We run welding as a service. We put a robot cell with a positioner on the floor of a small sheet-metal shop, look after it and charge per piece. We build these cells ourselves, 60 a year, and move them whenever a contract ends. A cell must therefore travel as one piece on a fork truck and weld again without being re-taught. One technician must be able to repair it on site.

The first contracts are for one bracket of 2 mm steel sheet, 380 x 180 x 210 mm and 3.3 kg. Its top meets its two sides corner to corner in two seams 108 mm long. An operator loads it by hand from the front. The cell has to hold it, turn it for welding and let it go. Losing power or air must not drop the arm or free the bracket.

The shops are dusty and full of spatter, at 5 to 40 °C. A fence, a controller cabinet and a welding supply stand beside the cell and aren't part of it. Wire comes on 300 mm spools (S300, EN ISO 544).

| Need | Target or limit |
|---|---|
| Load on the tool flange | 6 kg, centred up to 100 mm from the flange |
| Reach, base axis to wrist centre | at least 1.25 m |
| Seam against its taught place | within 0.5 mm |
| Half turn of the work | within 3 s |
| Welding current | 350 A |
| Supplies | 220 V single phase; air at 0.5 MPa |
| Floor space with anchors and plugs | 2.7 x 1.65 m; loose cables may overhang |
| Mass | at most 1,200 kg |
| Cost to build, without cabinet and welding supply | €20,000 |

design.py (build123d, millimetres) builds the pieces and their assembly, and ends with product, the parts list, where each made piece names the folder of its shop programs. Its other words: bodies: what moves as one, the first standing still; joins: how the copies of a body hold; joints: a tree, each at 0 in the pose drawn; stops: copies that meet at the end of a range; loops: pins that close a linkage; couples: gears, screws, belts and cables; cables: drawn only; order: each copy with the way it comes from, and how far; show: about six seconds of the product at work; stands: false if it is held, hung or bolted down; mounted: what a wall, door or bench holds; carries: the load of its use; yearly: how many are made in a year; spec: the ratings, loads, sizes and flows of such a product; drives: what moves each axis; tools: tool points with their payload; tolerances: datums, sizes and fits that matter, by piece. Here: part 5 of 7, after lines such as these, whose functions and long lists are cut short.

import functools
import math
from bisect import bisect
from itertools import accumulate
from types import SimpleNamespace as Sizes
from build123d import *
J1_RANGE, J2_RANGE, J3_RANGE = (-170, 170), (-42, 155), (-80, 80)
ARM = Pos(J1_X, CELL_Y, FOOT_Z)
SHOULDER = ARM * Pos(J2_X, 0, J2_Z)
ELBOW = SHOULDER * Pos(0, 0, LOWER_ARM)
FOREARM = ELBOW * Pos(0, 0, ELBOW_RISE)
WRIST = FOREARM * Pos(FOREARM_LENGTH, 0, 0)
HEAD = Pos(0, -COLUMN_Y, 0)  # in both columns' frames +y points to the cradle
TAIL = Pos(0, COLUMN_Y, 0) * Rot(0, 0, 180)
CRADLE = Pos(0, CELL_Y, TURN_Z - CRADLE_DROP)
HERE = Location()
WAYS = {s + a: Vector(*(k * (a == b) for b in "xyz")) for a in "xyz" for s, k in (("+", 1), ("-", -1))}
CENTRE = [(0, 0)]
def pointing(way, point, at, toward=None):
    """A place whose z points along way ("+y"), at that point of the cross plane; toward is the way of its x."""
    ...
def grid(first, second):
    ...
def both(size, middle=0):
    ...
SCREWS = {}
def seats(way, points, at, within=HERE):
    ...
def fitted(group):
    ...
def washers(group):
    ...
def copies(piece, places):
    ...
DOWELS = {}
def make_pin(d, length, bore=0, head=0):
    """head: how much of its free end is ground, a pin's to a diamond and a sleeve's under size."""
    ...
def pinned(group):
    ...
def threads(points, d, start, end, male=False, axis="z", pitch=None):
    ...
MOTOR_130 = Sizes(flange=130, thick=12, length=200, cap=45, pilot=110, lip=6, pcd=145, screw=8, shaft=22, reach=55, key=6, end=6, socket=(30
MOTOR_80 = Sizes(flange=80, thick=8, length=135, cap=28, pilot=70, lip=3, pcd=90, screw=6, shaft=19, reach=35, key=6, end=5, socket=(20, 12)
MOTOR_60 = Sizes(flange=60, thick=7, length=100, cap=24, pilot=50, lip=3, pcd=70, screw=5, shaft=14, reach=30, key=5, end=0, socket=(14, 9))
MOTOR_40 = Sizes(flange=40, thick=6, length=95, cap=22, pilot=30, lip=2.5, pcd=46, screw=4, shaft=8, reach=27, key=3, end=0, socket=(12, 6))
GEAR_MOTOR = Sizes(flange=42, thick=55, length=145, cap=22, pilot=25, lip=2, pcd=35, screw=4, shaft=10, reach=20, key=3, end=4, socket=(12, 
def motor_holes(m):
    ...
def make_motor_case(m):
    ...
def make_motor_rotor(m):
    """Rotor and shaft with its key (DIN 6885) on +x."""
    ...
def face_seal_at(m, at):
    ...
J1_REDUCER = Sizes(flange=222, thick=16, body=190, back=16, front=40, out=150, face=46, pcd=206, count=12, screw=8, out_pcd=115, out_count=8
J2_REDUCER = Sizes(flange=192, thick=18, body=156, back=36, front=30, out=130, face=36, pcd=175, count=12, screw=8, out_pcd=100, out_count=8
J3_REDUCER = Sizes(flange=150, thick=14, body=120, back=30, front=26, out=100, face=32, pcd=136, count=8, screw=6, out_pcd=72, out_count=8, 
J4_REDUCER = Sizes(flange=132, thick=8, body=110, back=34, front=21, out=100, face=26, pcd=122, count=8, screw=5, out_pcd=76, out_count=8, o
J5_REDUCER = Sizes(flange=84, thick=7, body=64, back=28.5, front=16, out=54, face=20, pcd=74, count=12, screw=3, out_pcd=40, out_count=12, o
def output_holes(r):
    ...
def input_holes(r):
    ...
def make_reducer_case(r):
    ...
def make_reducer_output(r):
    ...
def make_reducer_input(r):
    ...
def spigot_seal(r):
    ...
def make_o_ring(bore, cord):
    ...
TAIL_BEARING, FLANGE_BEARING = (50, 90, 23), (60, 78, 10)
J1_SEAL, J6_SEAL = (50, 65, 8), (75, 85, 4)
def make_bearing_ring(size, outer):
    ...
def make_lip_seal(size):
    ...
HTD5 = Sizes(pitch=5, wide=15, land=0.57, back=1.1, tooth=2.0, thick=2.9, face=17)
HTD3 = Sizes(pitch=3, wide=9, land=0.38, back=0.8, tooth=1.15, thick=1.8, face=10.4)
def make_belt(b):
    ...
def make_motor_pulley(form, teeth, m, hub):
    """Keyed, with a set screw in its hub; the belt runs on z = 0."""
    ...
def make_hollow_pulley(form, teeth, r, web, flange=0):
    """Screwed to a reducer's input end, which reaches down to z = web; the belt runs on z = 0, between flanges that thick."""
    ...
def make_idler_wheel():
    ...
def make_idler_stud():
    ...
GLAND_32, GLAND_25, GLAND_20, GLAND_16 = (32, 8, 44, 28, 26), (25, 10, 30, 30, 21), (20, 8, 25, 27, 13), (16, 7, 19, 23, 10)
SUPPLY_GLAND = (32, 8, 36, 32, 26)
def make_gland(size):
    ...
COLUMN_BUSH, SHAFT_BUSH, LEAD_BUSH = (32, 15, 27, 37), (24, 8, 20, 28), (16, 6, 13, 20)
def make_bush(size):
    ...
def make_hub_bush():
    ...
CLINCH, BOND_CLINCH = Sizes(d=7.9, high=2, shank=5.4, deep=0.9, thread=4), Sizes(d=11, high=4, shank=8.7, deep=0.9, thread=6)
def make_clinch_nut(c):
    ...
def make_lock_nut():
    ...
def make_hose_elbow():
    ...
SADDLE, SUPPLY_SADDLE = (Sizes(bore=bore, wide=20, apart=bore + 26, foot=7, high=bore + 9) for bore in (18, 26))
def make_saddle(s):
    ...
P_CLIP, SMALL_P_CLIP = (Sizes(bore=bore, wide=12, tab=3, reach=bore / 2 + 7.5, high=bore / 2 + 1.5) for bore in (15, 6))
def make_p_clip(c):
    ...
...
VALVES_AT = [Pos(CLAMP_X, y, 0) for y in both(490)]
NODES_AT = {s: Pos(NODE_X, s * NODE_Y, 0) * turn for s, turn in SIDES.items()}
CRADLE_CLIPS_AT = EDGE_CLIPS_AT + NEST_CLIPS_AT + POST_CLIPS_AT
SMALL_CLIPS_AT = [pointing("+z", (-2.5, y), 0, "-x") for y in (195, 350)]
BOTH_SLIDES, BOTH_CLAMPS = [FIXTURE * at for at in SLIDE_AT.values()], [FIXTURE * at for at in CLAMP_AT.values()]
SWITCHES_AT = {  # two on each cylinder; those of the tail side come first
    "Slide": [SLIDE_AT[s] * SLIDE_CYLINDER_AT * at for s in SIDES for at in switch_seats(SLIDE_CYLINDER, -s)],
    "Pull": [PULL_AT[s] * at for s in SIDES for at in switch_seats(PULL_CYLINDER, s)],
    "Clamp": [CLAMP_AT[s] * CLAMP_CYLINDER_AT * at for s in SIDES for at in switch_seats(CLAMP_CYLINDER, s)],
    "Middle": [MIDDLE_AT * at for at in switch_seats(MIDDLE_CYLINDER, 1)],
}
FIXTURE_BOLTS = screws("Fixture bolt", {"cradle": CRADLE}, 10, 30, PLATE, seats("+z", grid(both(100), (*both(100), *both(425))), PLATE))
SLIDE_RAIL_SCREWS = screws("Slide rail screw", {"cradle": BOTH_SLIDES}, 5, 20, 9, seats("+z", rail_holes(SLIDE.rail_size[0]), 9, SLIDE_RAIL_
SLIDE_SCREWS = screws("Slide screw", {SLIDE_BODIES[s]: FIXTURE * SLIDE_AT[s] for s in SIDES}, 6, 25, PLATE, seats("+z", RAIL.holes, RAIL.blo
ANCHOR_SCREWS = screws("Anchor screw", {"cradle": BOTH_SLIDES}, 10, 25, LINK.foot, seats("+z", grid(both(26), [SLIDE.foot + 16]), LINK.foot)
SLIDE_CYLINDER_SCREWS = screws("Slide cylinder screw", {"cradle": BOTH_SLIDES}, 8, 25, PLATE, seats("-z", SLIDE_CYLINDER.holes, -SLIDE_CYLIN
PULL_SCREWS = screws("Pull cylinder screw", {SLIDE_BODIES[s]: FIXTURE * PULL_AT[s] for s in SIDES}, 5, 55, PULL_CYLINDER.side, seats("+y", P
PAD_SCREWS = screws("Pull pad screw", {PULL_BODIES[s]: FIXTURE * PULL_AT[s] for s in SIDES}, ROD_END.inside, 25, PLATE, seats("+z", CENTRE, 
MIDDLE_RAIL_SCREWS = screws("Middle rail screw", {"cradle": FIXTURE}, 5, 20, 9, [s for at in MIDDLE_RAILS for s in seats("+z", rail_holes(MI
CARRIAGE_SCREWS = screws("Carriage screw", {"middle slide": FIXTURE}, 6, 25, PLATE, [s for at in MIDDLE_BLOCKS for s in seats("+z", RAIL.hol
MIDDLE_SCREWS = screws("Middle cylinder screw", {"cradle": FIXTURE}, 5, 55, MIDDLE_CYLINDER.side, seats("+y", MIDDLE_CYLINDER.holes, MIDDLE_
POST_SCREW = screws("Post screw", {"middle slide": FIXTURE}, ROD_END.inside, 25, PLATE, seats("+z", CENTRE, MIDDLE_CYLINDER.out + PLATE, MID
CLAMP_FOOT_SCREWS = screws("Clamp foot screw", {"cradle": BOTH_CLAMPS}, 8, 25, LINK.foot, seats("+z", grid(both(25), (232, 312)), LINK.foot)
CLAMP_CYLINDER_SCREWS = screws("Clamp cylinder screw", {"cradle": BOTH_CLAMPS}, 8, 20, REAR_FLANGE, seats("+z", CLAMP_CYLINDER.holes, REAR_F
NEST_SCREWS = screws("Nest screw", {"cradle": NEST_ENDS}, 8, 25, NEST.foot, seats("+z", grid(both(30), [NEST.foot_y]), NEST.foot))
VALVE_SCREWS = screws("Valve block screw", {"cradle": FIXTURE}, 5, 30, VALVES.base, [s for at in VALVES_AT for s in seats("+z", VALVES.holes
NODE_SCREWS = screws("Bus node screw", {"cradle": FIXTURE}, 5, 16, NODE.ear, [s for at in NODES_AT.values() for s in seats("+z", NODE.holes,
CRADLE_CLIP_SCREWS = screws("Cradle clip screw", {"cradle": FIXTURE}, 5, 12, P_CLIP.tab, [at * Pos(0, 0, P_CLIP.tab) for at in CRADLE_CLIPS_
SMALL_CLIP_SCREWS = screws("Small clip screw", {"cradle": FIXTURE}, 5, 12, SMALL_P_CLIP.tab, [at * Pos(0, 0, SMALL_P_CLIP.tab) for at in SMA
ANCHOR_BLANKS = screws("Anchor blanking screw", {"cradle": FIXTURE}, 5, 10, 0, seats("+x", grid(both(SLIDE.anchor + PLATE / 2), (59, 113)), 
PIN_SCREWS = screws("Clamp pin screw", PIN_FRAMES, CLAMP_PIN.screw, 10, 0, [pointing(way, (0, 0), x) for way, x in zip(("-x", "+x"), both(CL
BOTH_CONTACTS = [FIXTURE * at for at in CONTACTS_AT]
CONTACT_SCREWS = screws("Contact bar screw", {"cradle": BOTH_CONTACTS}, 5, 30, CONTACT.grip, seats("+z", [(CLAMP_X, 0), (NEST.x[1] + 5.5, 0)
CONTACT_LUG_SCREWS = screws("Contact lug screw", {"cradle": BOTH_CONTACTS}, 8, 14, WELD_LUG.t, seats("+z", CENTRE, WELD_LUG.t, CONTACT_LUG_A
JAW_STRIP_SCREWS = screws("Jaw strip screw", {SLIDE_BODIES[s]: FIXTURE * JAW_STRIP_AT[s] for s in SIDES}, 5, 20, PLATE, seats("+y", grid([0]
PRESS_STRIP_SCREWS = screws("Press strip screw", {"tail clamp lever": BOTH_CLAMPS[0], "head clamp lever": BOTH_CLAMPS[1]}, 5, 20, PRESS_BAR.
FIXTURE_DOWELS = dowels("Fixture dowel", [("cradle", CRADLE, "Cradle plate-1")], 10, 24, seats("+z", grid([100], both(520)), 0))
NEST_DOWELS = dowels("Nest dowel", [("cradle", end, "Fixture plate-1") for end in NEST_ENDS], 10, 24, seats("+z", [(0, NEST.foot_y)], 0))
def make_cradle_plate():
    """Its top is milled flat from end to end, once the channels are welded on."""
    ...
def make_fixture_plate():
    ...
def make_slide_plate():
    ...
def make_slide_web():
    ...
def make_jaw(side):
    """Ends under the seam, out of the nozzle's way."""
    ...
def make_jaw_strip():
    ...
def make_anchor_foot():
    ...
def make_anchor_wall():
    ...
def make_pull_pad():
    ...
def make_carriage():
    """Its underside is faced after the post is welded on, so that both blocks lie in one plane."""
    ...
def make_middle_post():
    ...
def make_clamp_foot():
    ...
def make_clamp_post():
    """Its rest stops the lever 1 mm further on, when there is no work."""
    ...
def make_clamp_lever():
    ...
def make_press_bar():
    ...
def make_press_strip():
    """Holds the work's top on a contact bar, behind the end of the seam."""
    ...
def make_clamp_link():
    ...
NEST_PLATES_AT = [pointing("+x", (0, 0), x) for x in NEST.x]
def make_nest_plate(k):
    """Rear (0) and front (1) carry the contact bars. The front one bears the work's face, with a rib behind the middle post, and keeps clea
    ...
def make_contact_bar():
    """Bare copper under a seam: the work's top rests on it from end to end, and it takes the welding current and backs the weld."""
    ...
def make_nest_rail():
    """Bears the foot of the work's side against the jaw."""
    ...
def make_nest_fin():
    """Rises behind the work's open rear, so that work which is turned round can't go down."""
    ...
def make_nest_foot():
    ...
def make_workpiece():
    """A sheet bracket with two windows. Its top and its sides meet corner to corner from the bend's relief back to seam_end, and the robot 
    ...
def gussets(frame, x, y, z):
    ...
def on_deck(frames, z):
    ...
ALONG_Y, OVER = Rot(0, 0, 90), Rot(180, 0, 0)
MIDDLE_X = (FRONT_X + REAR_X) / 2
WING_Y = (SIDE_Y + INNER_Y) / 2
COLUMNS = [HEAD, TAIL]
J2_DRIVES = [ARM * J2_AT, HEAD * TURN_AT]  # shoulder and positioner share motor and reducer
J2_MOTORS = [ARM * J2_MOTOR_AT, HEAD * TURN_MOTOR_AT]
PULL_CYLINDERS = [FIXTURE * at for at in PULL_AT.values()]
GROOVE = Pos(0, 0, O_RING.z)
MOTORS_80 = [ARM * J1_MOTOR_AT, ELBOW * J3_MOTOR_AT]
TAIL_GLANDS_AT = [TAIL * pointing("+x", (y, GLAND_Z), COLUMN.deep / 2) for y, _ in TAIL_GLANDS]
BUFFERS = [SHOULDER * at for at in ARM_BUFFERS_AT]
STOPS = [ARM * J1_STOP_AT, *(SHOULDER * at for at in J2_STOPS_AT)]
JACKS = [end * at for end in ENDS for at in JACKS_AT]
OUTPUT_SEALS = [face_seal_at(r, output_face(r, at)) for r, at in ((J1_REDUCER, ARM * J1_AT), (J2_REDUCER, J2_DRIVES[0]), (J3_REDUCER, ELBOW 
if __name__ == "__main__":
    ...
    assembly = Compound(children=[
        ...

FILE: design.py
        Pos(REAR_X, 0, TUBE_Z) * ALONG_Y * make_base_tube("Rear rail"),  # Rear rail-1
        *copies(make_base_tube("Wing rail"), [Pos(FRONT_X, s * WING_Y, TUBE_Z) * Rot(0, 0, -90) for s in SIDES]),  # Wing rail
        *copies(make_base_tube("Inner rail"), [Pos(MIDDLE_X + HALF_TUBE / 2, 0, TUBE_Z) * turn * Pos(0, -INNER_Y, 0) for turn in (OVER, HERE)]),  # Inner rail
        *copies(make_base_tube("Cross rail"), [Pos(x, 0, TUBE_Z) * Rot(0, 0, -90) for x in CROSS_X]),  # Cross rail
        *copies(make_base_tube("Stub rail"), [Pos(STUB_X, s * WING_Y, TUBE_Z) * ALONG_Y for s in SIDES]),  # Stub rail
        *copies(make_deck_plate("Side deck"), [Pos(0, 0, DECK), Pos(0, 0, DECK + DECK_T) * OVER]),  # Side deck
        Pos(0, 0, DECK) * make_deck_plate("Left deck"),  # Left deck-1
        Pos(0, 0, DECK) * make_deck_plate("Right deck"),  # Right deck-1
        Pos(0, 0, DECK) * make_deck_plate("Middle deck"),  # Middle deck-1
        Pos(0, 0, DECK) * make_deck_plate("Front deck"),  # Front deck-1
        Pos(0, TROUGH.y, DECK + DECK_T) * make_cable_trough(),  # Cable trough-1
        PEDESTAL_AT * Pos(0, 0, DECK) * make_pedestal_pad(),  # Pedestal pad-1
        *copies(make_column_pad(), on_deck(COLUMNS, DECK)),  # Column pad
        # pedestal and columns
        PEDESTAL_AT * Pos(0, 0, PAD_TOP) * make_pedestal_foot(),  # Pedestal foot-1
        PEDESTAL_AT * make_pedestal_tube(),  # Pedestal tube-1
        ARM * Pos(0, 0, -PEDESTAL.top) * make_pedestal_top(),  # Pedestal top-1
        *fitted(PEDESTAL_BOLTS),  # Pedestal bolt
        *pinned(PEDESTAL_DOWELS),  # Pedestal dowel
        *copies(make_column_foot(), on_deck(COLUMNS, PAD_TOP)),  # Column foot
        HEAD * make_head_column(),  # Head column-1
        TAIL * make_tail_column(),  # Tail column-1
        HEAD * Pos(0, 0, COLUMN.head_top - PLATE) * make_head_column_top(),  # Head column top-1
        TAIL * Pos(0, 0, COLUMN.tail_top - PLATE) * make_tail_column_top(),  # Tail column top-1
        *fitted(COLUMN_BOLTS),  # Column bolt
        *pinned(COLUMN_DOWELS),  # Column dowel
        *copies(make_gland(GLAND_20), [*(HEAD * pointing("-x", (y, GLAND_Z), -COLUMN.deep / 2) for y, _ in HEAD_GLANDS), *TAIL_GLANDS_AT[:2]]),  # Column gland
        *copies(make_bush(COLUMN_BUSH), [HEAD * Pos(*CABLE_HOLE, HEAD_FLOOR), TAIL * Pos(*CABLE_HOLE, COLUMN.tail_top)]),  # Column bush
        HEAD * HEAD_FLAP_AT * make_head_flap(),  # Head flap-1
        TAIL * TAIL_FLAP_AT * make_tail_flap(),  # Tail flap-1
        *fitted(HEAD_FLAP_SCREWS),  # Head flap screw
        *fitted(TAIL_FLAP_SCREW),  # Tail flap screw
        TAIL * DUMP_VALVE_AT * make_dump_valve(),  # Dump valve-1
        *fitted(DUMP_VALVE_SCREWS),  # Dump valve screw
        HEAD * BATTERY_BOX_AT * make_battery_box(),  # Battery box-1
        *fitted(BATTERY_BOX_SCREWS),  # Battery box screw
        *copies(make_bonding_lug(), BONDS_AT),  # Bonding lug
        *fitted(BOND_SCREWS),  # Bonding screw
        *copies(make_clinch_nut(BOND_CLINCH), [bonds[-1] * OVER * Pos(0, 0, HOOD.t) for bonds in (HEAD_BONDS_AT, TAIL_BONDS_AT)]),  # Bonding nut
        # foot, J1 and turret
        ARM * make_foot(),  # Foot-1
        *fitted(FOOT_BOLTS),  # Foot bolt
        *fitted(FOOT_SIDE_BOLTS),  # Foot side bolt
        *pinned(FOOT_DOWELS),  # Foot dowel
        *fitted(FOOT_PLUG),  # Foot grease plug
        *copies(make_stop_pin(), STOPS),  # Stop pin
        *copies(make_stop_ring(), STOPS),  # Stop ring
        *copies(make_buffer_sleeve(), BUFFERS),  # Buffer sleeve
        *copies(make_stop_buffer(), BUFFERS),  # Stop buffer
        *fitted(ARM_BUFFER_SCREWS),  # Arm buffer screw
        ARM * RATING_AT * make_rating_plate(),  # Rating plate-1
        *fitted(RATING_SCREWS),  # Rating plate screw
        ARM * PLATE_AT * make_connector_plate(),  # Connector plate-1
        *fitted(PLATE_SCREWS),  # Connector plate screw
        ARM * SOCKETS_AT[0] * make_socket(POWER_CONNECTOR),  # Connector socket-1
        ARM * SOCKETS_AT[0] * make_plug(POWER_CONNECTOR),  # Connector plug-1
        ARM * SOCKETS_AT[1] * make_socket(ENCODER_CONNECTOR),  # Encoder socket-1
        ARM * SOCKETS_AT[1] * make_plug(ENCODER_CONNECTOR),  # Encoder plug-1
        *fitted(ENCODER_SOCKET_SCREWS),  # Encoder socket screw
        ARM * PLATE_AT * Pos(*PLATE_GLAND, PLATE_T) * make_gland(SUPPLY_GLAND),  # Supply gland-1
        *fitted(SOCKET_SCREWS),  # Socket screw

        ARM * EARTH_AT * make_earth_lug(),  # Earth lug-1
        *fitted(EARTH_SCREW),  # Earth stud
        *copies(make_standoff(), [ARM * PLATE_AT * Pos(x, y, -STANDOFF) for x, y in STANDOFF_POINTS]),  # Standoff
        *fitted(STANDOFF_SCREWS),  # Standoff screw
        ARM * BOARD_AT * make_battery_board(),  # Battery board-1
        *fitted(BOARD_SCREWS),  # Board screw
        ARM * Pos(0, 0, J1_SEAL_Z) * make_lip_seal(J1_SEAL),  # J1 seal-1
        ARM * J1_AT * make_reducer_output(J1_REDUCER),  # J1 reducer output-1
        ARM * J1_AT * make_reducer_case(J1_REDUCER),  # J1 reducer case-1
        ARM * J1_AT * make_reducer_input(J1_REDUCER),  # J1 reducer input-1
        ARM * J1_AT * GROOVE * make_o_ring(*spigot_seal(J1_REDUCER)),  # J1 O-ring-1
        OUTPUT_SEALS[0] * make_o_ring(*J1_REDUCER.seal),  # J1 output O-ring-1
        *pinned(J1_DOWEL),  # J1 dowel
        *fitted(J1_OUTPUT_SCREWS),  # J1 output screw
        *fitted(J1_CASE_SCREWS),  # J1 case screw
        ARM * CENTRE_GEAR_AT * make_centre_gear(),  # Centre gear-1
        *fitted(J1_GEAR_SCREWS),  # Centre gear screw
        ARM * make_turret(),  # Turret-1
        *fitted(TURRET_PLUGS),  # Turret grease plug
        *copies(make_motor_case(MOTOR_80), MOTORS_80),  # Motor 750 W
        *copies(make_o_ring(*MOTOR_80.seal), [face_seal_at(MOTOR_80, at) for at in MOTORS_80]),  # Small motor O-ring
        *copies(make_motor_rotor(MOTOR_80), [ARM * J1_ROTOR_AT, ELBOW * J3_MOTOR_AT]),  # Rotor 750 W
        *fitted(J1_MOTOR_SCREWS),  # J1 motor screw
        ARM * J1_ROTOR_AT * make_j1_pinion(),  # J1 pinion-1
        *fitted(J1_GRUB),  # J1 pinion set screw
        ARM * Pos(0, 0, DECK_Z) * make_j1_sleeve(),  # J1 sleeve-1
        ARM * Pos(0, 0, DECK_Z + J1_SLEEVE_SEAL.z) * make_o_ring(*J1_SLEEVE_SEAL.size),  # J1 sleeve O-ring-1
        *fitted(J1_SLEEVE_SCREWS),  # J1 sleeve screw
        ARM * make_turret_cover(),  # Turret cover-1
        *fitted(COVER_SCREWS),  # Turret cover screw
        *fitted(COVER_BLANKS),  # Cover blanking screw
        ARM * make_spool_bracket(),  # Spool bracket-1
        *fitted(SPOOL_FOOT_SCREWS),  # Spool bracket screw
        ARM * SPOOL_AT * make_spool_cover(),  # Spool cover-1
        ARM * CONDUIT_AT * make_conduit_fitting(),  # Conduit fitting-1
        ARM * SPOOL_AT * make_spool_spindle(),  # Spool spindle-1
        ARM * SPOOL_AT * make_spool_hub(),  # Spool hub-1
        ARM * SPOOL_AT * Pos(0, 0, SPOOL_NUT_Z) * make_spool_nut(),  # Spool nut-1
        *fitted(SPOOL_SCREW),  # Spool hub screw
        ARM * pointing("+z", COVER.gland, COVER.low) * make_gland(GLAND_32),  # Hose gland-1
        ELBOW * HOSE_ELBOW_AT * make_hose_elbow(),  # Hose elbow-1
        *copies(make_gland(GLAND_25), [TAIL_GLANDS_AT[2], ARM * pointing("+z", COVER.branch, COVER.low), ARM * pointing("-x", COVER.lead, COVER.lead_x), ELBOW * pointing("-x", REAR_GLAND, 0)]),  # Lead gland
        ELBOW * SMALL_GLAND_AT * make_gland(GLAND_16),  # Small gland-1
        *copies(make_saddle(SADDLE), [ARM * TURRET_SADDLE_AT, *(SHOULDER * at for at in ARM_SADDLES_AT), ELBOW * ELBOW_SADDLE_AT, *(ARM * at for at in LOOM_SADDLES_AT)]),  # Saddle
        *fitted(LOOM_SADDLE_SCREWS),  # Loom saddle screw
        ARM * SUPPLY_SADDLE_AT * make_saddle(SUPPLY_SADDLE),  # Supply saddle-1
        *fitted(SUPPLY_SADDLE_SCREWS),  # Supply saddle screw
        *fitted(TURRET_SADDLE_SCREWS),  # Turret saddle screw
        *fitted(ARM_SADDLE_SCREWS),  # Arm saddle screw
        *fitted(ELBOW_SADDLE_SCREWS),  # Elbow saddle screw
        # J2 and lower arm
        *copies(make_reducer_case(J2_REDUCER), J2_DRIVES),  # Large reducer case
        *copies(make_reducer_output(J2_REDUCER), J2_DRIVES),  # Large reducer output
        *copies(make_reducer_input(J2_REDUCER), [at * Pos(0, 0, J2_REDUCER.gap) for at in J2_MOTORS]),  # Large reducer input
        *copies(make_o_ring(*spigot_seal(J2_REDUCER)), [at * GROOVE for at in J2_DRIVES]),  # Large O-ring
        *copies(make_motor_case(MOTOR_130), J2_MOTORS),  # Motor 1500 W
        *copies(make_o_ring(*MOTOR_130.seal), [face_seal_at(MOTOR_130, at) for at in J2_MOTORS]),  # Large motor O-ring
        *copies(make_motor_rotor(MOTOR_130), J2_MOTORS),  # Rotor 1500 W
        *fitted(J2_CASE_SCREWS),  # J2 case screw
        *fitted(J2_MOTOR_SCREWS),  # J2 motor screw
        *fitted(J2_DRAW_SCREW),  # J2 draw screw
        SHOULDER * make_lower_arm(),  # Lower arm-1
        *fitted(J2_OUTPUT_SCREWS),  # J2 output screw
        *copies(make_o_ring(*J2_REDUCER.seal), OUTPUT_SEALS[1:]),  # Output O-ring
        *pinned(J2_DOWEL),  # J2 dowel
        *pinned(J3_DOWEL),  # J3 dowel
        *fitted(ARM_PLUGS),  # Arm grease plug
        # J3, elbow and J4
        ELBOW * J3_AT * make_reducer_case(J3_REDUCER),  # J3 reducer case-1
        ELBOW * J3_AT * make_reducer_output(J3_REDUCER),  # J3 reducer output-1
        ELBOW * J3_MOTOR_AT * Pos(0, 0, J3_REDUCER.gap) * make_reducer_input(J3_REDUCER),  # J3 reducer input-1
        ELBOW * J3_AT * GROOVE * make_o_ring(*spigot_seal(J3_REDUCER)),  # J3 O-ring-1
        *fitted(J3_CASE_SCREWS),  # J3 case screw
        *fitted(J3_OUTPUT_SCREWS),  # J3 output screw
        *fitted(J3_MOTOR_SCREWS),  # J3 motor screw
        *fitted(J3_DRAW_SCREW),  # J3 draw screw
        ELBOW * make_elbow(),  # Elbow-1
        *fitted(ELBOW_PLUG),  # Elbow grease plug
        *fitted(ELBOW_BLANKS),  # Elbow blanking screw
        ELBOW * J4_AT * make_reducer_case(J4_REDUCER),  # J4 reducer case-1
        ELBOW * J4_AT * make_reducer_output(J4_REDUCER),  # J4 reducer output-1
        ELBOW * J4_AT * make_reducer_input(J4_REDUCER),  # J4 reducer input-1
        *fitted(J4_CASE_SCREWS),  # J4 case screw
        ELBOW * pointing("+x", J4_YZ, J4_BELT_X) * make_hollow_pulley(HTD5, J4_BELT.first, J4_REDUCER, J4_WEB),  # J4 pulley-1
        *fitted(J4_PULLEY_SCREWS),  # J4 pulley screw
        ELBOW * J4_MOTOR_AT * make_j4_motor_plate(),  # J4 motor plate-1
        ELBOW * J4_MOTOR_AT * make_motor_case(MOTOR_60),  # Motor 200 W-1
        ELBOW * J4_ROTOR_AT * make_motor_rotor(MOTOR_60),  # Rotor 200 W-1
        ELBOW * J4_ROTOR_AT * Pos(0, 0, J4_PULLEY_Z) * make_motor_pulley(HTD5, J4_BELT.second, MOTOR_60, J4_PULLEY_HUB),  # J4 motor pulley-1
        *fitted(J4_GRUB),  # J4 pulley set screw
        *fitted(J4_MOTOR_SCREWS),  # J4 motor screw
        *fitted(J4_PLATE_SCREWS),  # J4 motor plate screw
        ELBOW * pointing("+x", (0, 0), J4_BELT_X) * make_belt(J4_BELT),  # J4 belt-1
        ELBOW * REAR_PLATE_AT * make_rear_plate(),  # Rear plate-1
        *fitted(REAR_SCREWS),  # Rear plate screw
        ELBOW * J4_SLEEVE_AT * make_j4_sleeve(),  # J4 sleeve-1
        *fitted(J4_SLEEVE_SCREWS),  # J4 sleeve screw
        ELBOW * make_feeder_bracket(),  # Feeder bracket-1
        *fitted(SHELF_SCREWS),  # Feeder bracket screw
        ELBOW * FEEDER_PAD_AT * make_feeder_insulator(),  # Feeder insulator-1
        *copies(make_insulating_bush(FEEDER_BUSH), [ELBOW * at for at in FEEDER_BUSHES_AT]),  # Feeder bush
        ELBOW * make_feeder(),  # Wire feeder-1
        ELBOW * make_gas_valve(),  # Gas valve-1
        ELBOW * make_feeder_motor(),  # Feeder motor-1
        *fitted(FEEDER_MOTOR_SCREWS),  # Feeder motor screw
        *fitted(FEEDER_SCREWS),  # Feeder screw
        *washers(FEEDER_SCREWS),  # Feeder screw washer
        # forearm and J5
        FOREARM * make_forearm(),  # Forearm-1
        *fitted(J4_OUTPUT_SCREWS),  # J4 output screw
        *washers(J4_OUTPUT_SCREWS),  # J4 output screw washer
        *pinned(J4_DOWEL),  # J4 dowel
        FOREARM * J5_AT * make_reducer_case(J5_REDUCER),  # J5 reducer case-1
        FOREARM * J5_AT * make_reducer_output(J5_REDUCER),  # J5 reducer output-1
        FOREARM * J5_AT * make_reducer_input(J5_REDUCER),  # J5 reducer input-1
        *fitted(J5_CASE_SCREWS),  # J5 case screw
        FOREARM * pointing("+y", J5_XZ, J5_BELT_Y) * make_hollow_pulley(HTD3, J5_BELT.first, J5_REDUCER, J5_WEB, J5_PULLEY_FLANGE),  # J5 pulley-1
        *fitted(J5_PULLEY_SCREWS),  # J5 pulley screw
        FOREARM * J5_PLATE_AT * make_j5_motor_plate(),  # J5 motor plate-1
        FOREARM * J5_MOTOR_AT * make_motor_case(MOTOR_40),  # Motor 100 W-1
        FOREARM * J5_ROTOR_AT * make_motor_rotor(MOTOR_40),  # Rotor 100 W-1
        FOREARM * J5_ROTOR_AT * Pos(0, 0, J5_PULLEY_Z) * make_motor_pulley(HTD3, J5_MOTOR_BELT.second, MOTOR_40, J5_PULLEY_HUB),  # J5 motor pulley-1
        *fitted(J5_GRUB),  # J5 pulley set screw
        *fitted(J5_MOTOR_SCREWS),  # J5 motor screw
        *fitted(J5_PLATE_SCREWS),  # J5 motor plate screw
        FOREARM * IDLER_SEAT_AT * make_idler_seat(),  # Idler seat-1
        *fitted(IDLER_SEAT_SCREWS),  # Idler seat screw
        FOREARM * IDLER_AT * make_idler_stud(),  # Idler stud-1
        FOREARM * IDLER_AT * Rot(0, 0, J5_BELT.phase) * make_idler_wheel(),  # Idler wheel-1
        *fitted(IDLER_SCREW),  # Idler screw
        FOREARM * pointing("-y", (0, 0), J5_BELT_Y) * make_belt(J5_BELT),  # J5 belt-1
        FOREARM * pointing("-y", (0, 0), J5_BELT_Y - J5_BELT_STEP) * make_belt(J5_MOTOR_BELT),  # J5 motor belt-1
        *copies(make_bush(LEAD_BUSH), [FOREARM * pointing("-y", BEAM.lead, BEAM.floor), WRIST * CUP_AT * Pos(*CUP_LEAD, CUP.top)]),  # Lead bush
        FOREARM * make_side_cover(),  # Side cover-1
        *fitted(SIDE_COVER_SCREWS),  # Side cover screw
        *pinned(COVER_DOWELS),  # Cover dowel sleeve
        *copies(make_lead_clip(), [FOREARM * at for at in CLIPS_AT]),  # Lead clip
        *fitted(CLIP_SCREWS),  # Lead clip screw
        *copies(make_lead_plug(), [*(ELBOW * at for at in J4_PLUGS_AT), *(WRIST * at for at in J6_PLUGS_AT), *(FOREARM * at for pair in BEAM_PLUGS_AT for at in pair)]),  # Lead plug
        # wrist, J6 and torch
        WRIST * make_wrist(),  # Wrist-1
        WRIST * HUB_BUSH_AT * make_hub_bush(),  # Hub bush-1
        *fitted(WRIST_SCREWS),  # Wrist blanking screw
        *fitted(J6_INLET),  # J6 inlet plug
        *fitted(J6_OUTLET),  # J6 outlet plug
        FOREARM * J5_SLEEVE_AT * make_j5_sleeve(),  # J5 sleeve-1
        *fitted(J5_OUTPUT_SCREWS),  # J5 output screw
        WRIST * HUB_CAP_AT * make_hub_cap(),  # Hub cap-1
        *fitted(CAP_SCREWS),  # Hub cap screw
        WRIST * J6_MOTOR_AT * Rot(0, 0, 90) * make_motor_case(GEAR_MOTOR),  # J6 gear motor-1
        WRIST * J6_ROTOR_AT * make_motor_rotor(GEAR_MOTOR),  # J6 gear motor shaft-1
        *fitted(J6_MOTOR_SCREWS),  # J6 motor screw
        WRIST * J6_ROTOR_AT * make_j6_pinion(),  # J6 pinion-1
        *fitted(J6_PINION_SCREW),  # J6 pinion screw
        *washers(J6_PINION_SCREW),  # J6 pinion screw washer
        WRIST * CUP_AT * make_motor_cup(),  # Motor cup-1
        *fitted(CUP_SCREWS),  # Motor cup screw
        *copies(make_bearing_ring(FLANGE_BEARING, True), [WRIST * Pos(0, 0, z) for z in BEARINGS_Z]),  # Flange bearing outer ring
        *copies(make_bearing_ring(FLANGE_BEARING, False), [WRIST * Pos(0, 0, z) for z in INNER_RINGS_Z]),  # Flange bearing inner ring
        WRIST * Pos(0, 0, BEARINGS_Z[0] + FLANGE_BEARING[2]) * make_bearing_spacer(),  # Bearing spacer-1
        WRIST * make_tool_flange(),  # Tool flange-1
        WRIST * Pos(0, 0, CLAMP_RING_Z) * make_clamp_ring(),  # Clamp ring-1
        *fitted(CLAMP_RING_SCREWS),  # Clamp ring screw
        WRIST * GEAR_LID_AT * make_gear_cover(),  # Gear cover-1
        WRIST * Pos(0, 0, CASE.low - J6_SEAL[2]) * make_lip_seal(J6_SEAL),  # J6 seal-1
        *fitted(GEAR_LID_SCREWS),  # Gear cover screw
        WRIST * make_torch_adapter(),  # Torch adapter-1
        *fitted(ADAPTER_SCREWS),  # Adapter screw
        *pinned(TOOL_DOWEL),  # Tool dowel
        *pinned(TORCH_DOWEL),  # Torch dowel
        *pinned(TORCH_DIAMOND_PIN),  # Torch diamond pin
        WRIST * TORCH_DISC_AT * make_torch_insulator(),  # Torch insulator-1
        *copies(make_insulating_bush(TORCH_BUSH), [WRIST * at for at in TORCH_BUSHES_AT]),  # Torch bush
        WRIST * make_collision_sensor(),  # Collision sensor-1
        WRIST * make_neck_nut(),  # Neck nut-1
        *fitted(SENSOR_SCREWS),  # Sensor screw
        *washers(SENSOR_SCREWS),  # Sensor screw washer
        WRIST * make_torch_neck(),  # Torch neck-1
        WRIST * TORCH_AT * make_torch_nozzle(),  # Torch nozzle-1
        # headstock
        HEAD * Pos(0, 0, COLUMN.head_top) * make_headstock_base(),  # Headstock base-1
        HEAD * WALL_AT * make_headstock_wall(),  # Headstock wall-1
        *copies(make_gusset(), gussets(HEAD, GUSSET.head_x, HEAD_SEAT - WALL.thick, HEAD_FLOOR) + [at for end in ENDS for at in gussets(end, GUSSET.bracket_x, BRACKET.back - PLATE, BRACKET_FLOOR)]),  # Gusset
        *fitted(HEAD_BOLTS),  # Headstock bolt
        *pinned(HEAD_DOWELS),  # Headstock dowel
        *fitted(TURN_CASE_SCREWS),  # Positioner case screw
        HEAD * MOTOR_ADAPTER_AT * make_motor_adapter(),  # Motor adapter-1
        HEAD * MOTOR_ADAPTER_AT * Pos(0, 0, ADAPTER_SEAL[1] / 2) * make_o_ring(*ADAPTER_SEAL),  # Adapter O-ring-1
        *fitted(TURN_PLUG),  # Positioner grease plug

        *fitted(MOTOR_ADAPTER_SCREWS),  # Motor adapter screw
        *fitted(TURN_MOTOR_SCREWS),  # Positioner motor screw
        *fitted(TURN_DRAW_SCREW),  # Positioner draw screw
        HEAD * make_head_hood(),  # Head hood-1
        *fitted(HEAD_HOOD_SCREWS),  # Head hood screw
        *copies(make_clinch_nut(CLINCH), seats("+y", GUARD_POINTS, HEAD_HOOD.outer + HOOD.t, HEAD)),  # Guard nut
        HEAD * make_guard_hoop(),  # Guard hoop-1
        *fitted(GUARD_SCREWS),  # Guard screw
        # tailstock
        TAIL * Pos(0, 0, COLUMN.tail_top) * make_tail_shim(),  # Tail shim-1
        TAIL * Pos(0, 0, TAIL_SEAT - INSULATOR_T) * make_tail_insulator(),  # Tail insulator-1
        TAIL * make_tail_housing(),  # Tail housing-1
        *fitted(TAIL_BOLTS),  # Tailstock bolt
        *washers(TAIL_BOLTS),  # Tailstock bolt washer
        *copies(make_insulating_bush(BOLT_BUSH), [*(TAIL * at for at in TAIL_BUSHES_AT), *(end * at for end in ENDS for at in BED_BUSHES_AT)]),  # Bolt bush
        TAIL * pointing("+y", AXIS_XZ, TAIL_BEARING_Y) * make_bearing_ring(TAIL_BEARING, True),  # Tail bearing outer ring-1
        TAIL * pointing("+y", AXIS_XZ, TAIL_BEARING_Y) * make_bearing_ring(TAIL_BEARING, False),  # Tail bearing inner ring-1
        TAIL * TAIL_SHAFT_AT * make_tail_shaft(),  # Tail shaft-1
        TAIL * SLIP_RING_AT * make_slip_ring(),  # Slip ring-1
        TAIL * TAIL_CAP_AT * make_tail_cap(),  # Tail cap-1
        TAIL * TAIL_CAP_AT * OVER * make_bush(SHAFT_BUSH),  # Shaft bush-1
        *fitted(TAIL_CAP_SCREWS),  # Tail cap screw
        TAIL * BRUSH_PLATE_AT * make_brush_plate(),  # Brush plate-1
        *fitted(BRUSH_PLATE_SCREWS),  # Brush plate screw
        *copies(make_earth_brush(), [TAIL * at for at in BRUSHES_AT]),  # Earth brush
        *fitted(BRUSH_SCREWS),  # Brush screw
        *copies(make_weld_lug(True), [TAIL * at for at in SHAFT_LUGS_AT]),  # Shaft lug
        *fitted(SHAFT_LUG_SCREWS),  # Shaft lug screw
        TAIL * make_tail_hood(),  # Tail hood-1
        *fitted(TAIL_HOOD_SCREWS),  # Tail hood screw
        # cradle
        ENDS[0] * FACEPLATE_AT * make_faceplate(),  # Faceplate-1
        ENDS[1] * FACEPLATE_AT * make_head_faceplate(),  # Head faceplate-1
        *pinned(TURN_DOWEL),  # Positioner dowel
        *fitted(TURN_OUTLET),  # Faceplate grease plug
        *fitted(FACEPLATE_SCREWS),  # Faceplate screw
        *copies(make_spacer_bar(), [end * Pos(x, 0, 0) for end in ENDS for x in both(SPACER.x)]),  # Spacer bar
        *copies(make_jack_block(), [at * Pos(0, 0, JACK.gap) for at in JACKS]),  # Jack block
        *fitted(JACK_SCREWS),  # Jack screw
        *copies(make_lock_nut(), [at * Pos(0, 0, JACK.gap + JACK.t) for at in JACKS]),  # Jack nut
        *copies(make_bracket_insulator(), ENDS),  # Bracket insulator
        *copies(make_bracket_foot(), on_deck(ENDS, INSULATOR_T)),  # Bracket foot
        *copies(make_bracket_wall(), [end * BRACKET_WALL_AT for end in ENDS]),  # Bracket wall
        *fitted(BRACKET_BOLTS),  # Bracket bolt
        *pinned(BRACKET_DOWELS),  # Bracket dowel
        CRADLE * make_cradle_plate(),  # Cradle plate-1
        *copies(make_cradle_channel(), ENDS),  # Cradle channel
        *fitted(BED_BOLTS),  # Cradle bolt
        *washers(BED_BOLTS),  # Cradle bolt washer
        *pinned(BED_DOWELS),  # Cradle dowel
        CRADLE * NAMEPLATE_AT * make_nameplate(),  # Nameplate-1
        *fitted(NAMEPLATE_SCREWS),  # Nameplate screw
        FIXTURE * make_fixture_plate(),  # Fixture plate-1
        *fitted(FIXTURE_BOLTS),  # Fixture bolt
        *pinned(FIXTURE_DOWELS),  # Fixture dowel
        # side slides with their pull clamps
        *copies(make_rail(*SLIDE.rail_size), [at * SLIDE_RAIL_AT for at in BOTH_SLIDES]),  # Slide rail
        *fitted(SLIDE_RAIL_SCREWS),  # Slide rail screw
        *copies(make_rail_block(), [at * SLIDE_BLOCK_AT for at in BOTH_SLIDES]),  # Slide block
        *copies(make_slide_plate(), on_deck(BOTH_SLIDES, BLOCK_TOP)),  # Slide plate
        *fitted(SLIDE_SCREWS),  # Slide screw
        *copies(make_slide_web(), [at * SLIDE_WEB_AT for at in BOTH_SLIDES]),  # Slide web
        FIXTURE * JAW_AT[1] * make_jaw(1),  # Tail jaw-1
        FIXTURE * JAW_AT[-1] * make_jaw(-1),  # Head jaw-1
        *copies(make_jaw_strip(), [FIXTURE * at for at in JAW_STRIP_AT.values()]),  # Jaw strip
        *fitted(JAW_STRIP_SCREWS),  # Jaw strip screw
        *copies(make_anchor_foot(), BOTH_SLIDES),  # Anchor foot
        *copies(make_anchor_wall(), [at * ANCHOR_AT for at in BOTH_SLIDES]),  # Anchor wall
        *fitted(ANCHOR_SCREWS),  # Anchor screw
        *fitted(ANCHOR_BLANKS),  # Anchor blanking screw
        *copies(make_cylinder_barrel(SLIDE_CYLINDER), [at * SLIDE_CYLINDER_AT for at in BOTH_SLIDES]),  # Slide cylinder
        *copies(make_cylinder_rod(SLIDE_CYLINDER), [at * SLIDE_CYLINDER_AT for at in BOTH_SLIDES]),  # Slide piston
        *fitted(SLIDE_CYLINDER_SCREWS),  # Slide cylinder screw
        *copies(make_reed_switch(), [FIXTURE * at for at in SWITCHES_AT["Slide"]]),  # Slide switch
        *copies(make_cylinder_barrel(PULL_CYLINDER), PULL_CYLINDERS),  # Pull cylinder
        *copies(make_cylinder_rod(PULL_CYLINDER), PULL_CYLINDERS),  # Pull piston
        *fitted(PULL_SCREWS),  # Pull cylinder screw
        *copies(make_reed_switch(), [FIXTURE * at for at in SWITCHES_AT["Pull"]]),  # Pull switch
        *copies(make_pull_pad(), [FIXTURE * at for at in PAD_AT.values()]),  # Pull pad
        *fitted(PAD_SCREWS),  # Pull pad screw
        # middle slide
        *copies(make_rail(*MIDDLE.rail_size), [FIXTURE * at for at in MIDDLE_RAILS]),  # Middle rail
        *fitted(MIDDLE_RAIL_SCREWS),  # Middle rail screw
        *copies(make_rail_block(), [FIXTURE * at for at in MIDDLE_BLOCKS]),  # Middle block
        FIXTURE * Pos(0, 0, BLOCK_TOP) * make_carriage(),  # Carriage-1
        *fitted(CARRIAGE_SCREWS),  # Carriage screw
        FIXTURE * POST_AT * make_middle_post(),  # Middle post-1
        *fitted(POST_SCREW),  # Post screw
        FIXTURE * MIDDLE_AT * make_cylinder_barrel(MIDDLE_CYLINDER),  # Middle cylinder-1
        FIXTURE * MIDDLE_AT * make_cylinder_rod(MIDDLE_CYLINDER),  # Middle piston-1
        *fitted(MIDDLE_SCREWS),  # Middle cylinder screw
        *copies(make_reed_switch(), [FIXTURE * at for at in SWITCHES_AT["Middle"]]),  # Middle switch
        # link clamps
        *copies(make_clamp_foot(), BOTH_CLAMPS),  # Clamp foot
        *copies(make_clamp_post(), [at * CLAMP_PLATE_AT for at in BOTH_CLAMPS]),  # Clamp post
        *fitted(CLAMP_FOOT_SCREWS),  # Clamp foot screw
        *copies(make_cylinder_barrel(CLAMP_CYLINDER), [at * CLAMP_CYLINDER_AT for at in BOTH_CLAMPS]),  # Clamp cylinder
        *copies(make_cylinder_rod(CLAMP_CYLINDER), [at * CLAMP_CYLINDER_AT for at in BOTH_CLAMPS]),  # Clamp piston
        *fitted(CLAMP_CYLINDER_SCREWS),  # Clamp cylinder screw
        *copies(make_reed_switch(), [FIXTURE * at for at in SWITCHES_AT["Clamp"]]),  # Clamp switch
        *copies(make_check_valve(), [at * CHECK_VALVE_AT for at in BOTH_CLAMPS]),  # Check valve
        *copies(make_clamp_lever(), [at * CLAMP_PLATE_AT for at in BOTH_CLAMPS]),  # Clamp lever
        *copies(make_press_bar(), BOTH_CLAMPS),  # Press bar
        *copies(make_press_strip(), BOTH_CLAMPS),  # Press strip
        *fitted(PRESS_STRIP_SCREWS),  # Press strip screw
        *copies(make_clamp_link(), [at * link for at in BOTH_CLAMPS for link in LINKS_AT]),  # Clamp link
        *copies(make_pin(FORK.pin, CLAMP_PIN.long, CLAMP_PIN.screw), [at * pointing("+x", eye, -CLAMP_PIN.long / 2) for at in BOTH_CLAMPS for eye in PIN_YZ.values()]),  # Clamp pin
        *fitted(PIN_SCREWS),  # Clamp pin screw
        *washers(PIN_SCREWS),  # Clamp pin screw washer
        # nest, valves and work
        *copies(make_nest_foot(), NEST_ENDS),  # Nest foot
        FIXTURE * NEST_PLATES_AT[0] * make_nest_plate(0),  # Rear nest plate-1
        FIXTURE * NEST_PLATES_AT[1] * make_nest_plate(1),  # Front nest plate-1
        *copies(make_nest_rail(), [FIXTURE * Pos(0, s * (NEST_HALF - NEST.rail / 2), NEST.rail_z) for s in SIDES]),  # Nest rail
        *copies(make_nest_fin(), [FIXTURE * pointing("-y", (0, 0), s * NEST.fin_y + NEST.fin / 2) for s in SIDES]),  # Nest fin
        *copies(make_contact_bar(), BOTH_CONTACTS),  # Contact bar
        *fitted(CONTACT_SCREWS),  # Contact bar screw
        *copies(make_weld_lug(False), [at * CONTACT_LUG_AT for at in BOTH_CONTACTS]),  # Contact lug
        *fitted(CONTACT_LUG_SCREWS),  # Contact lug screw
        *pinned(NEST_DOWELS),  # Nest dowel
        *fitted(NEST_SCREWS),  # Nest screw
        *copies(make_valve_block(), [FIXTURE * at for at in VALVES_AT]),  # Valve block
        *fitted(VALVE_SCREWS),  # Valve block screw
        *copies(make_bus_node(), [FIXTURE * at for at in NODES_AT.values()]),  # Bus node
        *fitted(NODE_SCREWS),  # Bus node screw
        *copies(make_p_clip(P_CLIP), [FIXTURE * at for at in CRADLE_CLIPS_AT]),  # Cradle clip
        *fitted(CRADLE_CLIP_SCREWS),  # Cradle clip screw
        *copies(make_p_clip(SMALL_P_CLIP), [FIXTURE * at for at in SMALL_CLIPS_AT]),  # Small clip
        *fitted(SMALL_CLIP_SCREWS),  # Small clip screw
        FIXTURE * make_workpiece(),  # Workpiece-1
    ])


# ================================================================ product
STEEL, IRON, DUCTILE, CASTING, ALUMINIUM, ALLOY = "mild steel S235", "cast iron", "ductile iron", "aluminium A356", "aluminium 6061-T6", "alloy steel 42CrMo4"
ORANGE, BLACK, GREY, DECK_GREY, PAD_GREY, YELLOW = (f"{colour} paint" for colour in ("#f28b55", "#2d2e31", "#5b5b5d", "#8b8984", "#8a8d80", "#f5b50a"))
UP, DOWN, FRONT, REAR, TAILWARD, HEADWARD = (list(WAYS[way]) for way in ("+z", "-z", "+x", "-x", "+y", "-y"))
HANDS = {1: "tail", -1: "head"}

WASHERED = [group for group in SCREWS.values() if group.washer]


def made(material, finish, *names):
    return {name: {"folder": name.lower().replace(" ", "_"), "material": material, "finish": finish} for name in names}


def bought(what, material, finish, grams, tapped=None):
    return {"bought": what, "material": material, "finish": finish, "grams": grams, **({"threads": tapped} if tapped else {})}


def motor(names, what, m, grams):
    case, rotor = names
    return {
        case: bought(what, "aluminium", "#1b1c1e paint", 0.75 * grams, m is GEAR_MOTOR and threads(motor_holes(m), m.screw, 0, -10)),
        rotor: bought(what, "steel", "steel", 0.25 * grams, m.end and threads(CENTRE, m.end, m.reach, m.reach - 16)),
    }


def reducer(name, what, r, grams, finish="blackened steel"):
    return {
        f"{name} reducer case": bought(what, "steel", finish, 0.68 * grams),
        f"{name} reducer output": bought(what, "steel", "steel", 0.29 * grams, threads(output_holes(r), r.out_screw, r.face, r.face - 2.4 * r.out_screw)),
        f"{name} reducer input": bought(what, "steel", "steel", 0.03 * grams, not r.motor and threads(input_holes(r), r.in_screw, -r.tail, 1.9 * r.in_screw - r.tail)),
    }


def cylinder(name, kind, c, grams, barrel=None, rod=None):
    what = f"air cylinder {c.bore} x {c.stroke}, {kind}, double acting, 1 MPa, with reed switches and push-in throttle fittings"
    rod = rod if c.collar else threads(CENTRE, ROD_END.inside, c.out, c.out - ROD_END.deep)
    return {f"{name} cylinder": bought(what, "aluminium", "aluminium", 0.7 * grams, barrel), f"{name} piston": bought(what, "steel", "chrome", 0.3 * grams, rod), f"{name} switch": bought(what, "PA6", "black plastic", 2)}


def gland(size, grams):
    return bought(f"cable gland M{size[0]} x 1.5", "PA6", "black plastic", grams, threads(CENTRE, size[0], 0, -size[1], True, pitch=1.5))


def motor_pulley(form, teeth, m, hub, grams):
    return bought(f"timing pulley HTD {form.pitch}M, {teeth} teeth, bore {m.shaft} with keyway", "aluminium", "aluminium", grams, threads([(0, -form.face / 2 - 1 - hub / 2)], 4, m.shaft / 2, m.shaft / 2 + 7, axis="y"))


def belt(b, grams):
    return {**bought(f"timing belt HTD {b.teeth * b.form.pitch}-{b.form.pitch}M-{b.form.wide}", "rubber", "black rubber", grams), "flexible": True}


def one(*names):
    return [f"{name}-1" for name in names]


def some(name, *numbers):
    return [f"{name}-{k}" for k in numbers]


def number(side):
    return 1 if side > 0 else 2


def where(frame, point=(0, 0, 0)):
    return [round(v, 3) for v in (frame * Pos(*point)).position]


def heading(frame, way=(0, 0, 1)):
    return [round(v, 6) for v in (frame * Pos(*way)).position - frame.position]


def joint(name, on, moves, frame, way, span=None, kind="hinge"):
    return {"name": name, "type": kind, "on": on, "moves": moves, "at": where(frame), "axis": way, **({"range": list(span)} if span else {})}


def reduces(follows, drive, ratio, name, k=1):
    return {"follows": follows, "drive": drive, "ratio": ratio, "between": some(f"{name} reducer input", k) + some(f"{name} reducer output", k), "unit": True}


def put(way, travel, *what):
    return {"put": list(what), "from": way, "travel": travel}


def start(*what):
    return {"put": list(what)}


def laid(*what):
    return {"put": list(what), "in_place": "opened"}


def aside(name, way, travel, *steps):
    """Built aside, then put in as one."""
    return [{"group": name, "steps": in_turn(*steps)}, put(way, travel, "@" + name)]


def screwed(group, half=None, beyond=6, name=None):
    """The steps that drive a set of screws or dowels in, after their washers; half is 1 or 2 for the first or second half of the set. With a name, those for the pieces that lie one under each screw."""
    by_way, count = {}, len(group.copies)
    for k, (_, place) in enumerate(group.copies):
        if half in (None, 1 + 2 * k // count):
            by_way.setdefault(tuple(heading(place)), []).append(k + 1)
    names = [name] if name else [f"{group.name} washer"] * (group in WASHERED) + [group.name]
    return [put(list(way), group.length + beyond, *some(piece, *numbers)) for piece in names for way, numbers in by_way.items()]


def singly(group, name=None):
    return [{**step, "put": [copy]} for step in screwed(group, name=name) for copy in step["put"]]


def whole_cylinder(name, k):
    return [f"{name} cylinder-{k}", f"{name} piston-{k}", *some(f"{name} switch", 2 * k - 1, 2 * k)]


def past_block(group, block, shift, *numbers):
    """Rail screws, with the block run out of their way."""
    return {**put(UP, 60, *some(group.name, *numbers)), "aside": {copy: shift for copy in block}}


def in_turn(*steps):
    return [step for item in steps for step in (screwed(item) if isinstance(item, Sizes) else item if isinstance(item, list) else [item])]


def whole_reducer(name, k=1, parts=("case", "output", "input")):
    return [f"{name} reducer {part}-{k}" for part in parts]


def bearing(name, k):
    return [f"{name} bearing {ring} ring-{k}" for ring in ("outer", "inner")]


def buffers(*numbers):
    return some("Buffer sleeve", *numbers) + some("Stop buffer", *numbers)


def stop(way, *numbers):
    return [put(way, 30, *some("Stop ring", *numbers)), put(way, 60, *some("Stop pin", *numbers))]


def coaxial_motor(name, k, watts, way, draw):
    """A motor on its O-ring, with the reducer's input gear drawn onto its shaft."""
    return [laid(f"{'Large' if name == 'Large' else 'Small'} motor O-ring-{k}")] + aside(f"{draw.name} motor", way, 140, start(*some(f"Motor {watts} W", k), *some(f"Rotor {watts} W", k)), put([-v for v in way], 60, f"{name} reducer input-{k if name == 'Large' else 1}"), draw)


BODIES = {
    "frame": [],
    "turret": one("Turret", "J1 reducer case", "J1 O-ring", "Motor 750 W", "J1 sleeve", "J1 sleeve O-ring", "Turret cover", "Spool bracket", "Spool cover", "Conduit fitting", "Spool spindle", "Hose gland", "Saddle", "Large reducer case", "Large O-ring", "Motor 1500 W", "Small motor O-ring", "Large motor O-ring") + some("Lead gland", 2, 3),
    "spool hub": one("Spool hub", "Spool nut"),
    "J1 input": one("J1 reducer input", "Centre gear"),
    "J1 rotor": one("Rotor 750 W", "J1 pinion"),
    "lower arm": one("Lower arm", "Large reducer output", "J3 reducer output") + some("Saddle", 2, 3) + some("Output O-ring", 1, 2) + buffers(1, 2) + some("Stop pin", 2, 3) + some("Stop ring", 2, 3),
    "J2 rotor": one("Rotor 1500 W", "Large reducer input"),
    "elbow": one("Elbow", "J3 reducer case", "J3 O-ring", "J4 reducer case", "J4 motor plate", "Motor 200 W", "J4 belt", "Rear plate", "J4 sleeve", "Feeder bracket", "Feeder insulator", "Wire feeder", "Feeder motor", "Gas valve", "Small gland")
    + some("Feeder bush", 1, 2, 3, 4) + some("Lead plug", 1, 2) + ["Motor 750 W-2", "Small motor O-ring-2", "Hose elbow-1", "Lead gland-4", "Saddle-4"],
    "J3 rotor": ["Rotor 750 W-2", "J3 reducer input-1"],
    "J4 input": one("J4 reducer input", "J4 pulley"),
    "J4 rotor": one("Rotor 200 W", "J4 motor pulley"),
    "forearm": one("Forearm", "J4 reducer output", "J5 reducer case", "J5 motor plate", "Motor 100 W", "Idler seat", "Idler stud", "J5 belt", "J5 motor belt", "Side cover", "Lead bush") + some("Lead clip", 1, 2, 3, 4) + some("Lead plug", 5, 6, 7, 8),
    "J5 input": one("J5 reducer input", "J5 pulley"),
    "J5 idler": one("Idler wheel"),
    "J5 rotor": one("Rotor 100 W", "J5 motor pulley"),
    "wrist": one("Wrist", "J5 reducer output", "Hub cap", "J6 gear motor", "Motor cup", "Gear cover", "J6 seal", "J5 sleeve", "Hub bush") + some("Flange bearing outer ring", 1, 2) + some("Lead plug", 3, 4) + ["Lead bush-2"],
    "J6 drive": one("J6 gear motor shaft", "J6 pinion"),
    "flange": one("Tool flange", "Bearing spacer", "Clamp ring", "Torch adapter", "Torch insulator", "Collision sensor", "Neck nut", "Torch neck", "Torch nozzle") + some("Torch bush", 1, 2, 3) + some("Flange bearing inner ring", 1, 2),
    "positioner rotor": ["Rotor 1500 W-2", "Large reducer input-2"],
    "cradle": ["Large reducer output-2", "Output O-ring-3"] + one("Faceplate", "Head faceplate", "Tail bearing inner ring", "Tail shaft", "Slip ring", "Tail cap", "Shaft bush", "Cradle plate", "Fixture plate", "Nameplate", "Middle cylinder", "Rear nest plate", "Front nest plate", "Workpiece") + some("Spacer bar", 1, 2, 3, 4) + some("Gusset", 3, 4, 5, 6)
    + [copy for name in ("Shaft lug", "Bracket foot", "Bracket wall", "Cradle channel", "Slide rail", "Anchor foot", "Anchor wall", "Slide cylinder", "Middle rail", "Clamp foot", "Clamp post", "Clamp cylinder", "Check valve", "Nest foot", "Nest rail", "Nest fin", "Contact bar", "Contact lug", "Valve block", "Bus node", "Bracket insulator", "Middle switch", "Small clip") for copy in some(name, 1, 2)]
    + [copy for name in ("Jack block", "Jack nut", "Cradle clip") for copy in some(name, *range(1, 9))] + some("Slide switch", 1, 2, 3, 4) + some("Clamp switch", 1, 2, 3, 4) + some("Bolt bush", *range(5, 13)),
    "middle slide": one("Carriage", "Middle post", "Middle piston") + some("Middle block", 1, 2),
}
JOINTS = [
    joint("J1", "frame", "turret", ARM, UP, J1_RANGE),
    joint("J1 input", "turret", "J1 input", ARM, UP),
    joint("J1 rotor", "turret", "J1 rotor", ARM * J1_MOTOR_AT, UP),
    joint("spool hub", "turret", "spool hub", ARM * SPOOL_AT, TAILWARD) | {"holds_by": one("Spool spindle", "Spool hub")},
    joint("J2", "turret", "lower arm", SHOULDER, TAILWARD, J2_RANGE),  # past about 100 degrees the fixture is in the way, unless J1 has turned aside; the controller keeps the arm out of that zone
    joint("J2 rotor", "turret", "J2 rotor", SHOULDER, TAILWARD),
    joint("J3", "lower arm", "elbow", ELBOW, TAILWARD, J3_RANGE),
    joint("J3 rotor", "elbow", "J3 rotor", ELBOW, TAILWARD),
    joint("J4", "elbow", "forearm", FOREARM, FRONT, both(150)),
    joint("J4 input", "elbow", "J4 input", FOREARM, FRONT),
    joint("J4 rotor", "elbow", "J4 rotor", ELBOW * J4_MOTOR_AT, FRONT),
    joint("J5", "forearm", "wrist", WRIST, TAILWARD, (-195, 40)),
    joint("J5 input", "forearm", "J5 input", WRIST, TAILWARD),
    joint("J5 idler", "forearm", "J5 idler", FOREARM * IDLER_AT, TAILWARD),
    joint("J5 rotor", "forearm", "J5 rotor", FOREARM * J5_MOTOR_AT, TAILWARD),
    joint("J6", "wrist", "flange", WRIST, UP, both(220)),
    joint("J6 drive", "wrist", "J6 drive", WRIST * J6_MOTOR_AT, UP),
    joint("positioner", "frame", "cradle", HEAD * TURN_AT, TAILWARD, both(180)),
    joint("positioner rotor", "frame", "positioner rotor", HEAD * TURN_AT, TAILWARD),
    joint("middle slide", "cradle", "middle slide", FIXTURE * MIDDLE_AT, FRONT, (0, MIDDLE_CYLINDER.travel), "slide"),
]
AIR = 0.5  # MPa
LOOPS, AIR_AXES = [], [("middle slide", "Middle", 1, MIDDLE_CYLINDER)]
ON_WORK = {"middle slide": "Middle post-1"}  # what ends each stroke by bearing on the work
WELDS = [
    *((f"Anchor lug-{k}", f"Side rail-{1 + k % 2}") for k in (1, 2, 3, 4)),
    *grid(some("Cross rail", 1, 2, 3), some("Inner rail", 1, 2)),
    *grid(one("Left deck", "Right deck", "Pedestal pad"), ["Rear rail-1", "Cross rail-3"]),
    *grid(one("Middle deck", "Front deck"), ["Cross rail-2"]),
    *grid(one("Pedestal tube"), one("Pedestal foot", "Pedestal top")),
    *grid(one("Head column"), one("Column foot", "Head column top")),
    *grid(one("Tail column"), ["Column foot-2", "Tail column top-1"]),
    *grid(one("Headstock base", "Headstock wall"), some("Gusset", 1, 2)),
    *grid(one("Rear nest plate", "Front nest plate"), some("Nest foot", 1, 2) + some("Nest rail", 1, 2)),
    *grid(one("Rear nest plate"), some("Nest fin", 1, 2)),
    *grid(one("Cradle plate"), some("Cradle channel", 1, 2)),
    *grid(one("Faceplate"), some("Jack block", 1, 2, 3, 4)),
    *grid(one("Head faceplate"), some("Jack block", 5, 6, 7, 8)),
    ("Cable trough-1", "Side deck-2"), ("Headstock base-1", "Headstock wall-1"), ("Carriage-1", "Middle post-1"),
]
PRESSED = [("J1 seal-1", "Foot-1"), ("J6 seal-1", "Gear cover-1"), *grid(some("Guard nut", 1, 2, 3, 4), ["Head hood-1"])]
PRESSED += [("Column bush-1", "Headstock base-1"), ("Column bush-2", "Tail column top-1"), ("Shaft bush-1", "Tail cap-1"), ("Lead bush-1", "Forearm-1"), ("Lead bush-2", "Motor cup-1")]
PRESSED += [*grid(some("Flange bearing outer ring", 1, 2), ["Wrist-1"]), *grid(some("Flange bearing inner ring", 1, 2), ["Tool flange-1"]), ("Tail bearing inner ring-1", "Tail shaft-1")]
PRESSED += [("Stop pin-1", "Foot-1"), *grid(some("Stop pin", 2, 3), ["Lower arm-1"]), ("Bonding nut-1", "Head hood-1"), ("Bonding nut-2", "Tail hood-1")]
PRESSED += [(f"{group.name}-{k + 1}", holder) for group in DOWELS.values() for k, holder in enumerate(group.holders)]
FIXTURE_STEPS = []
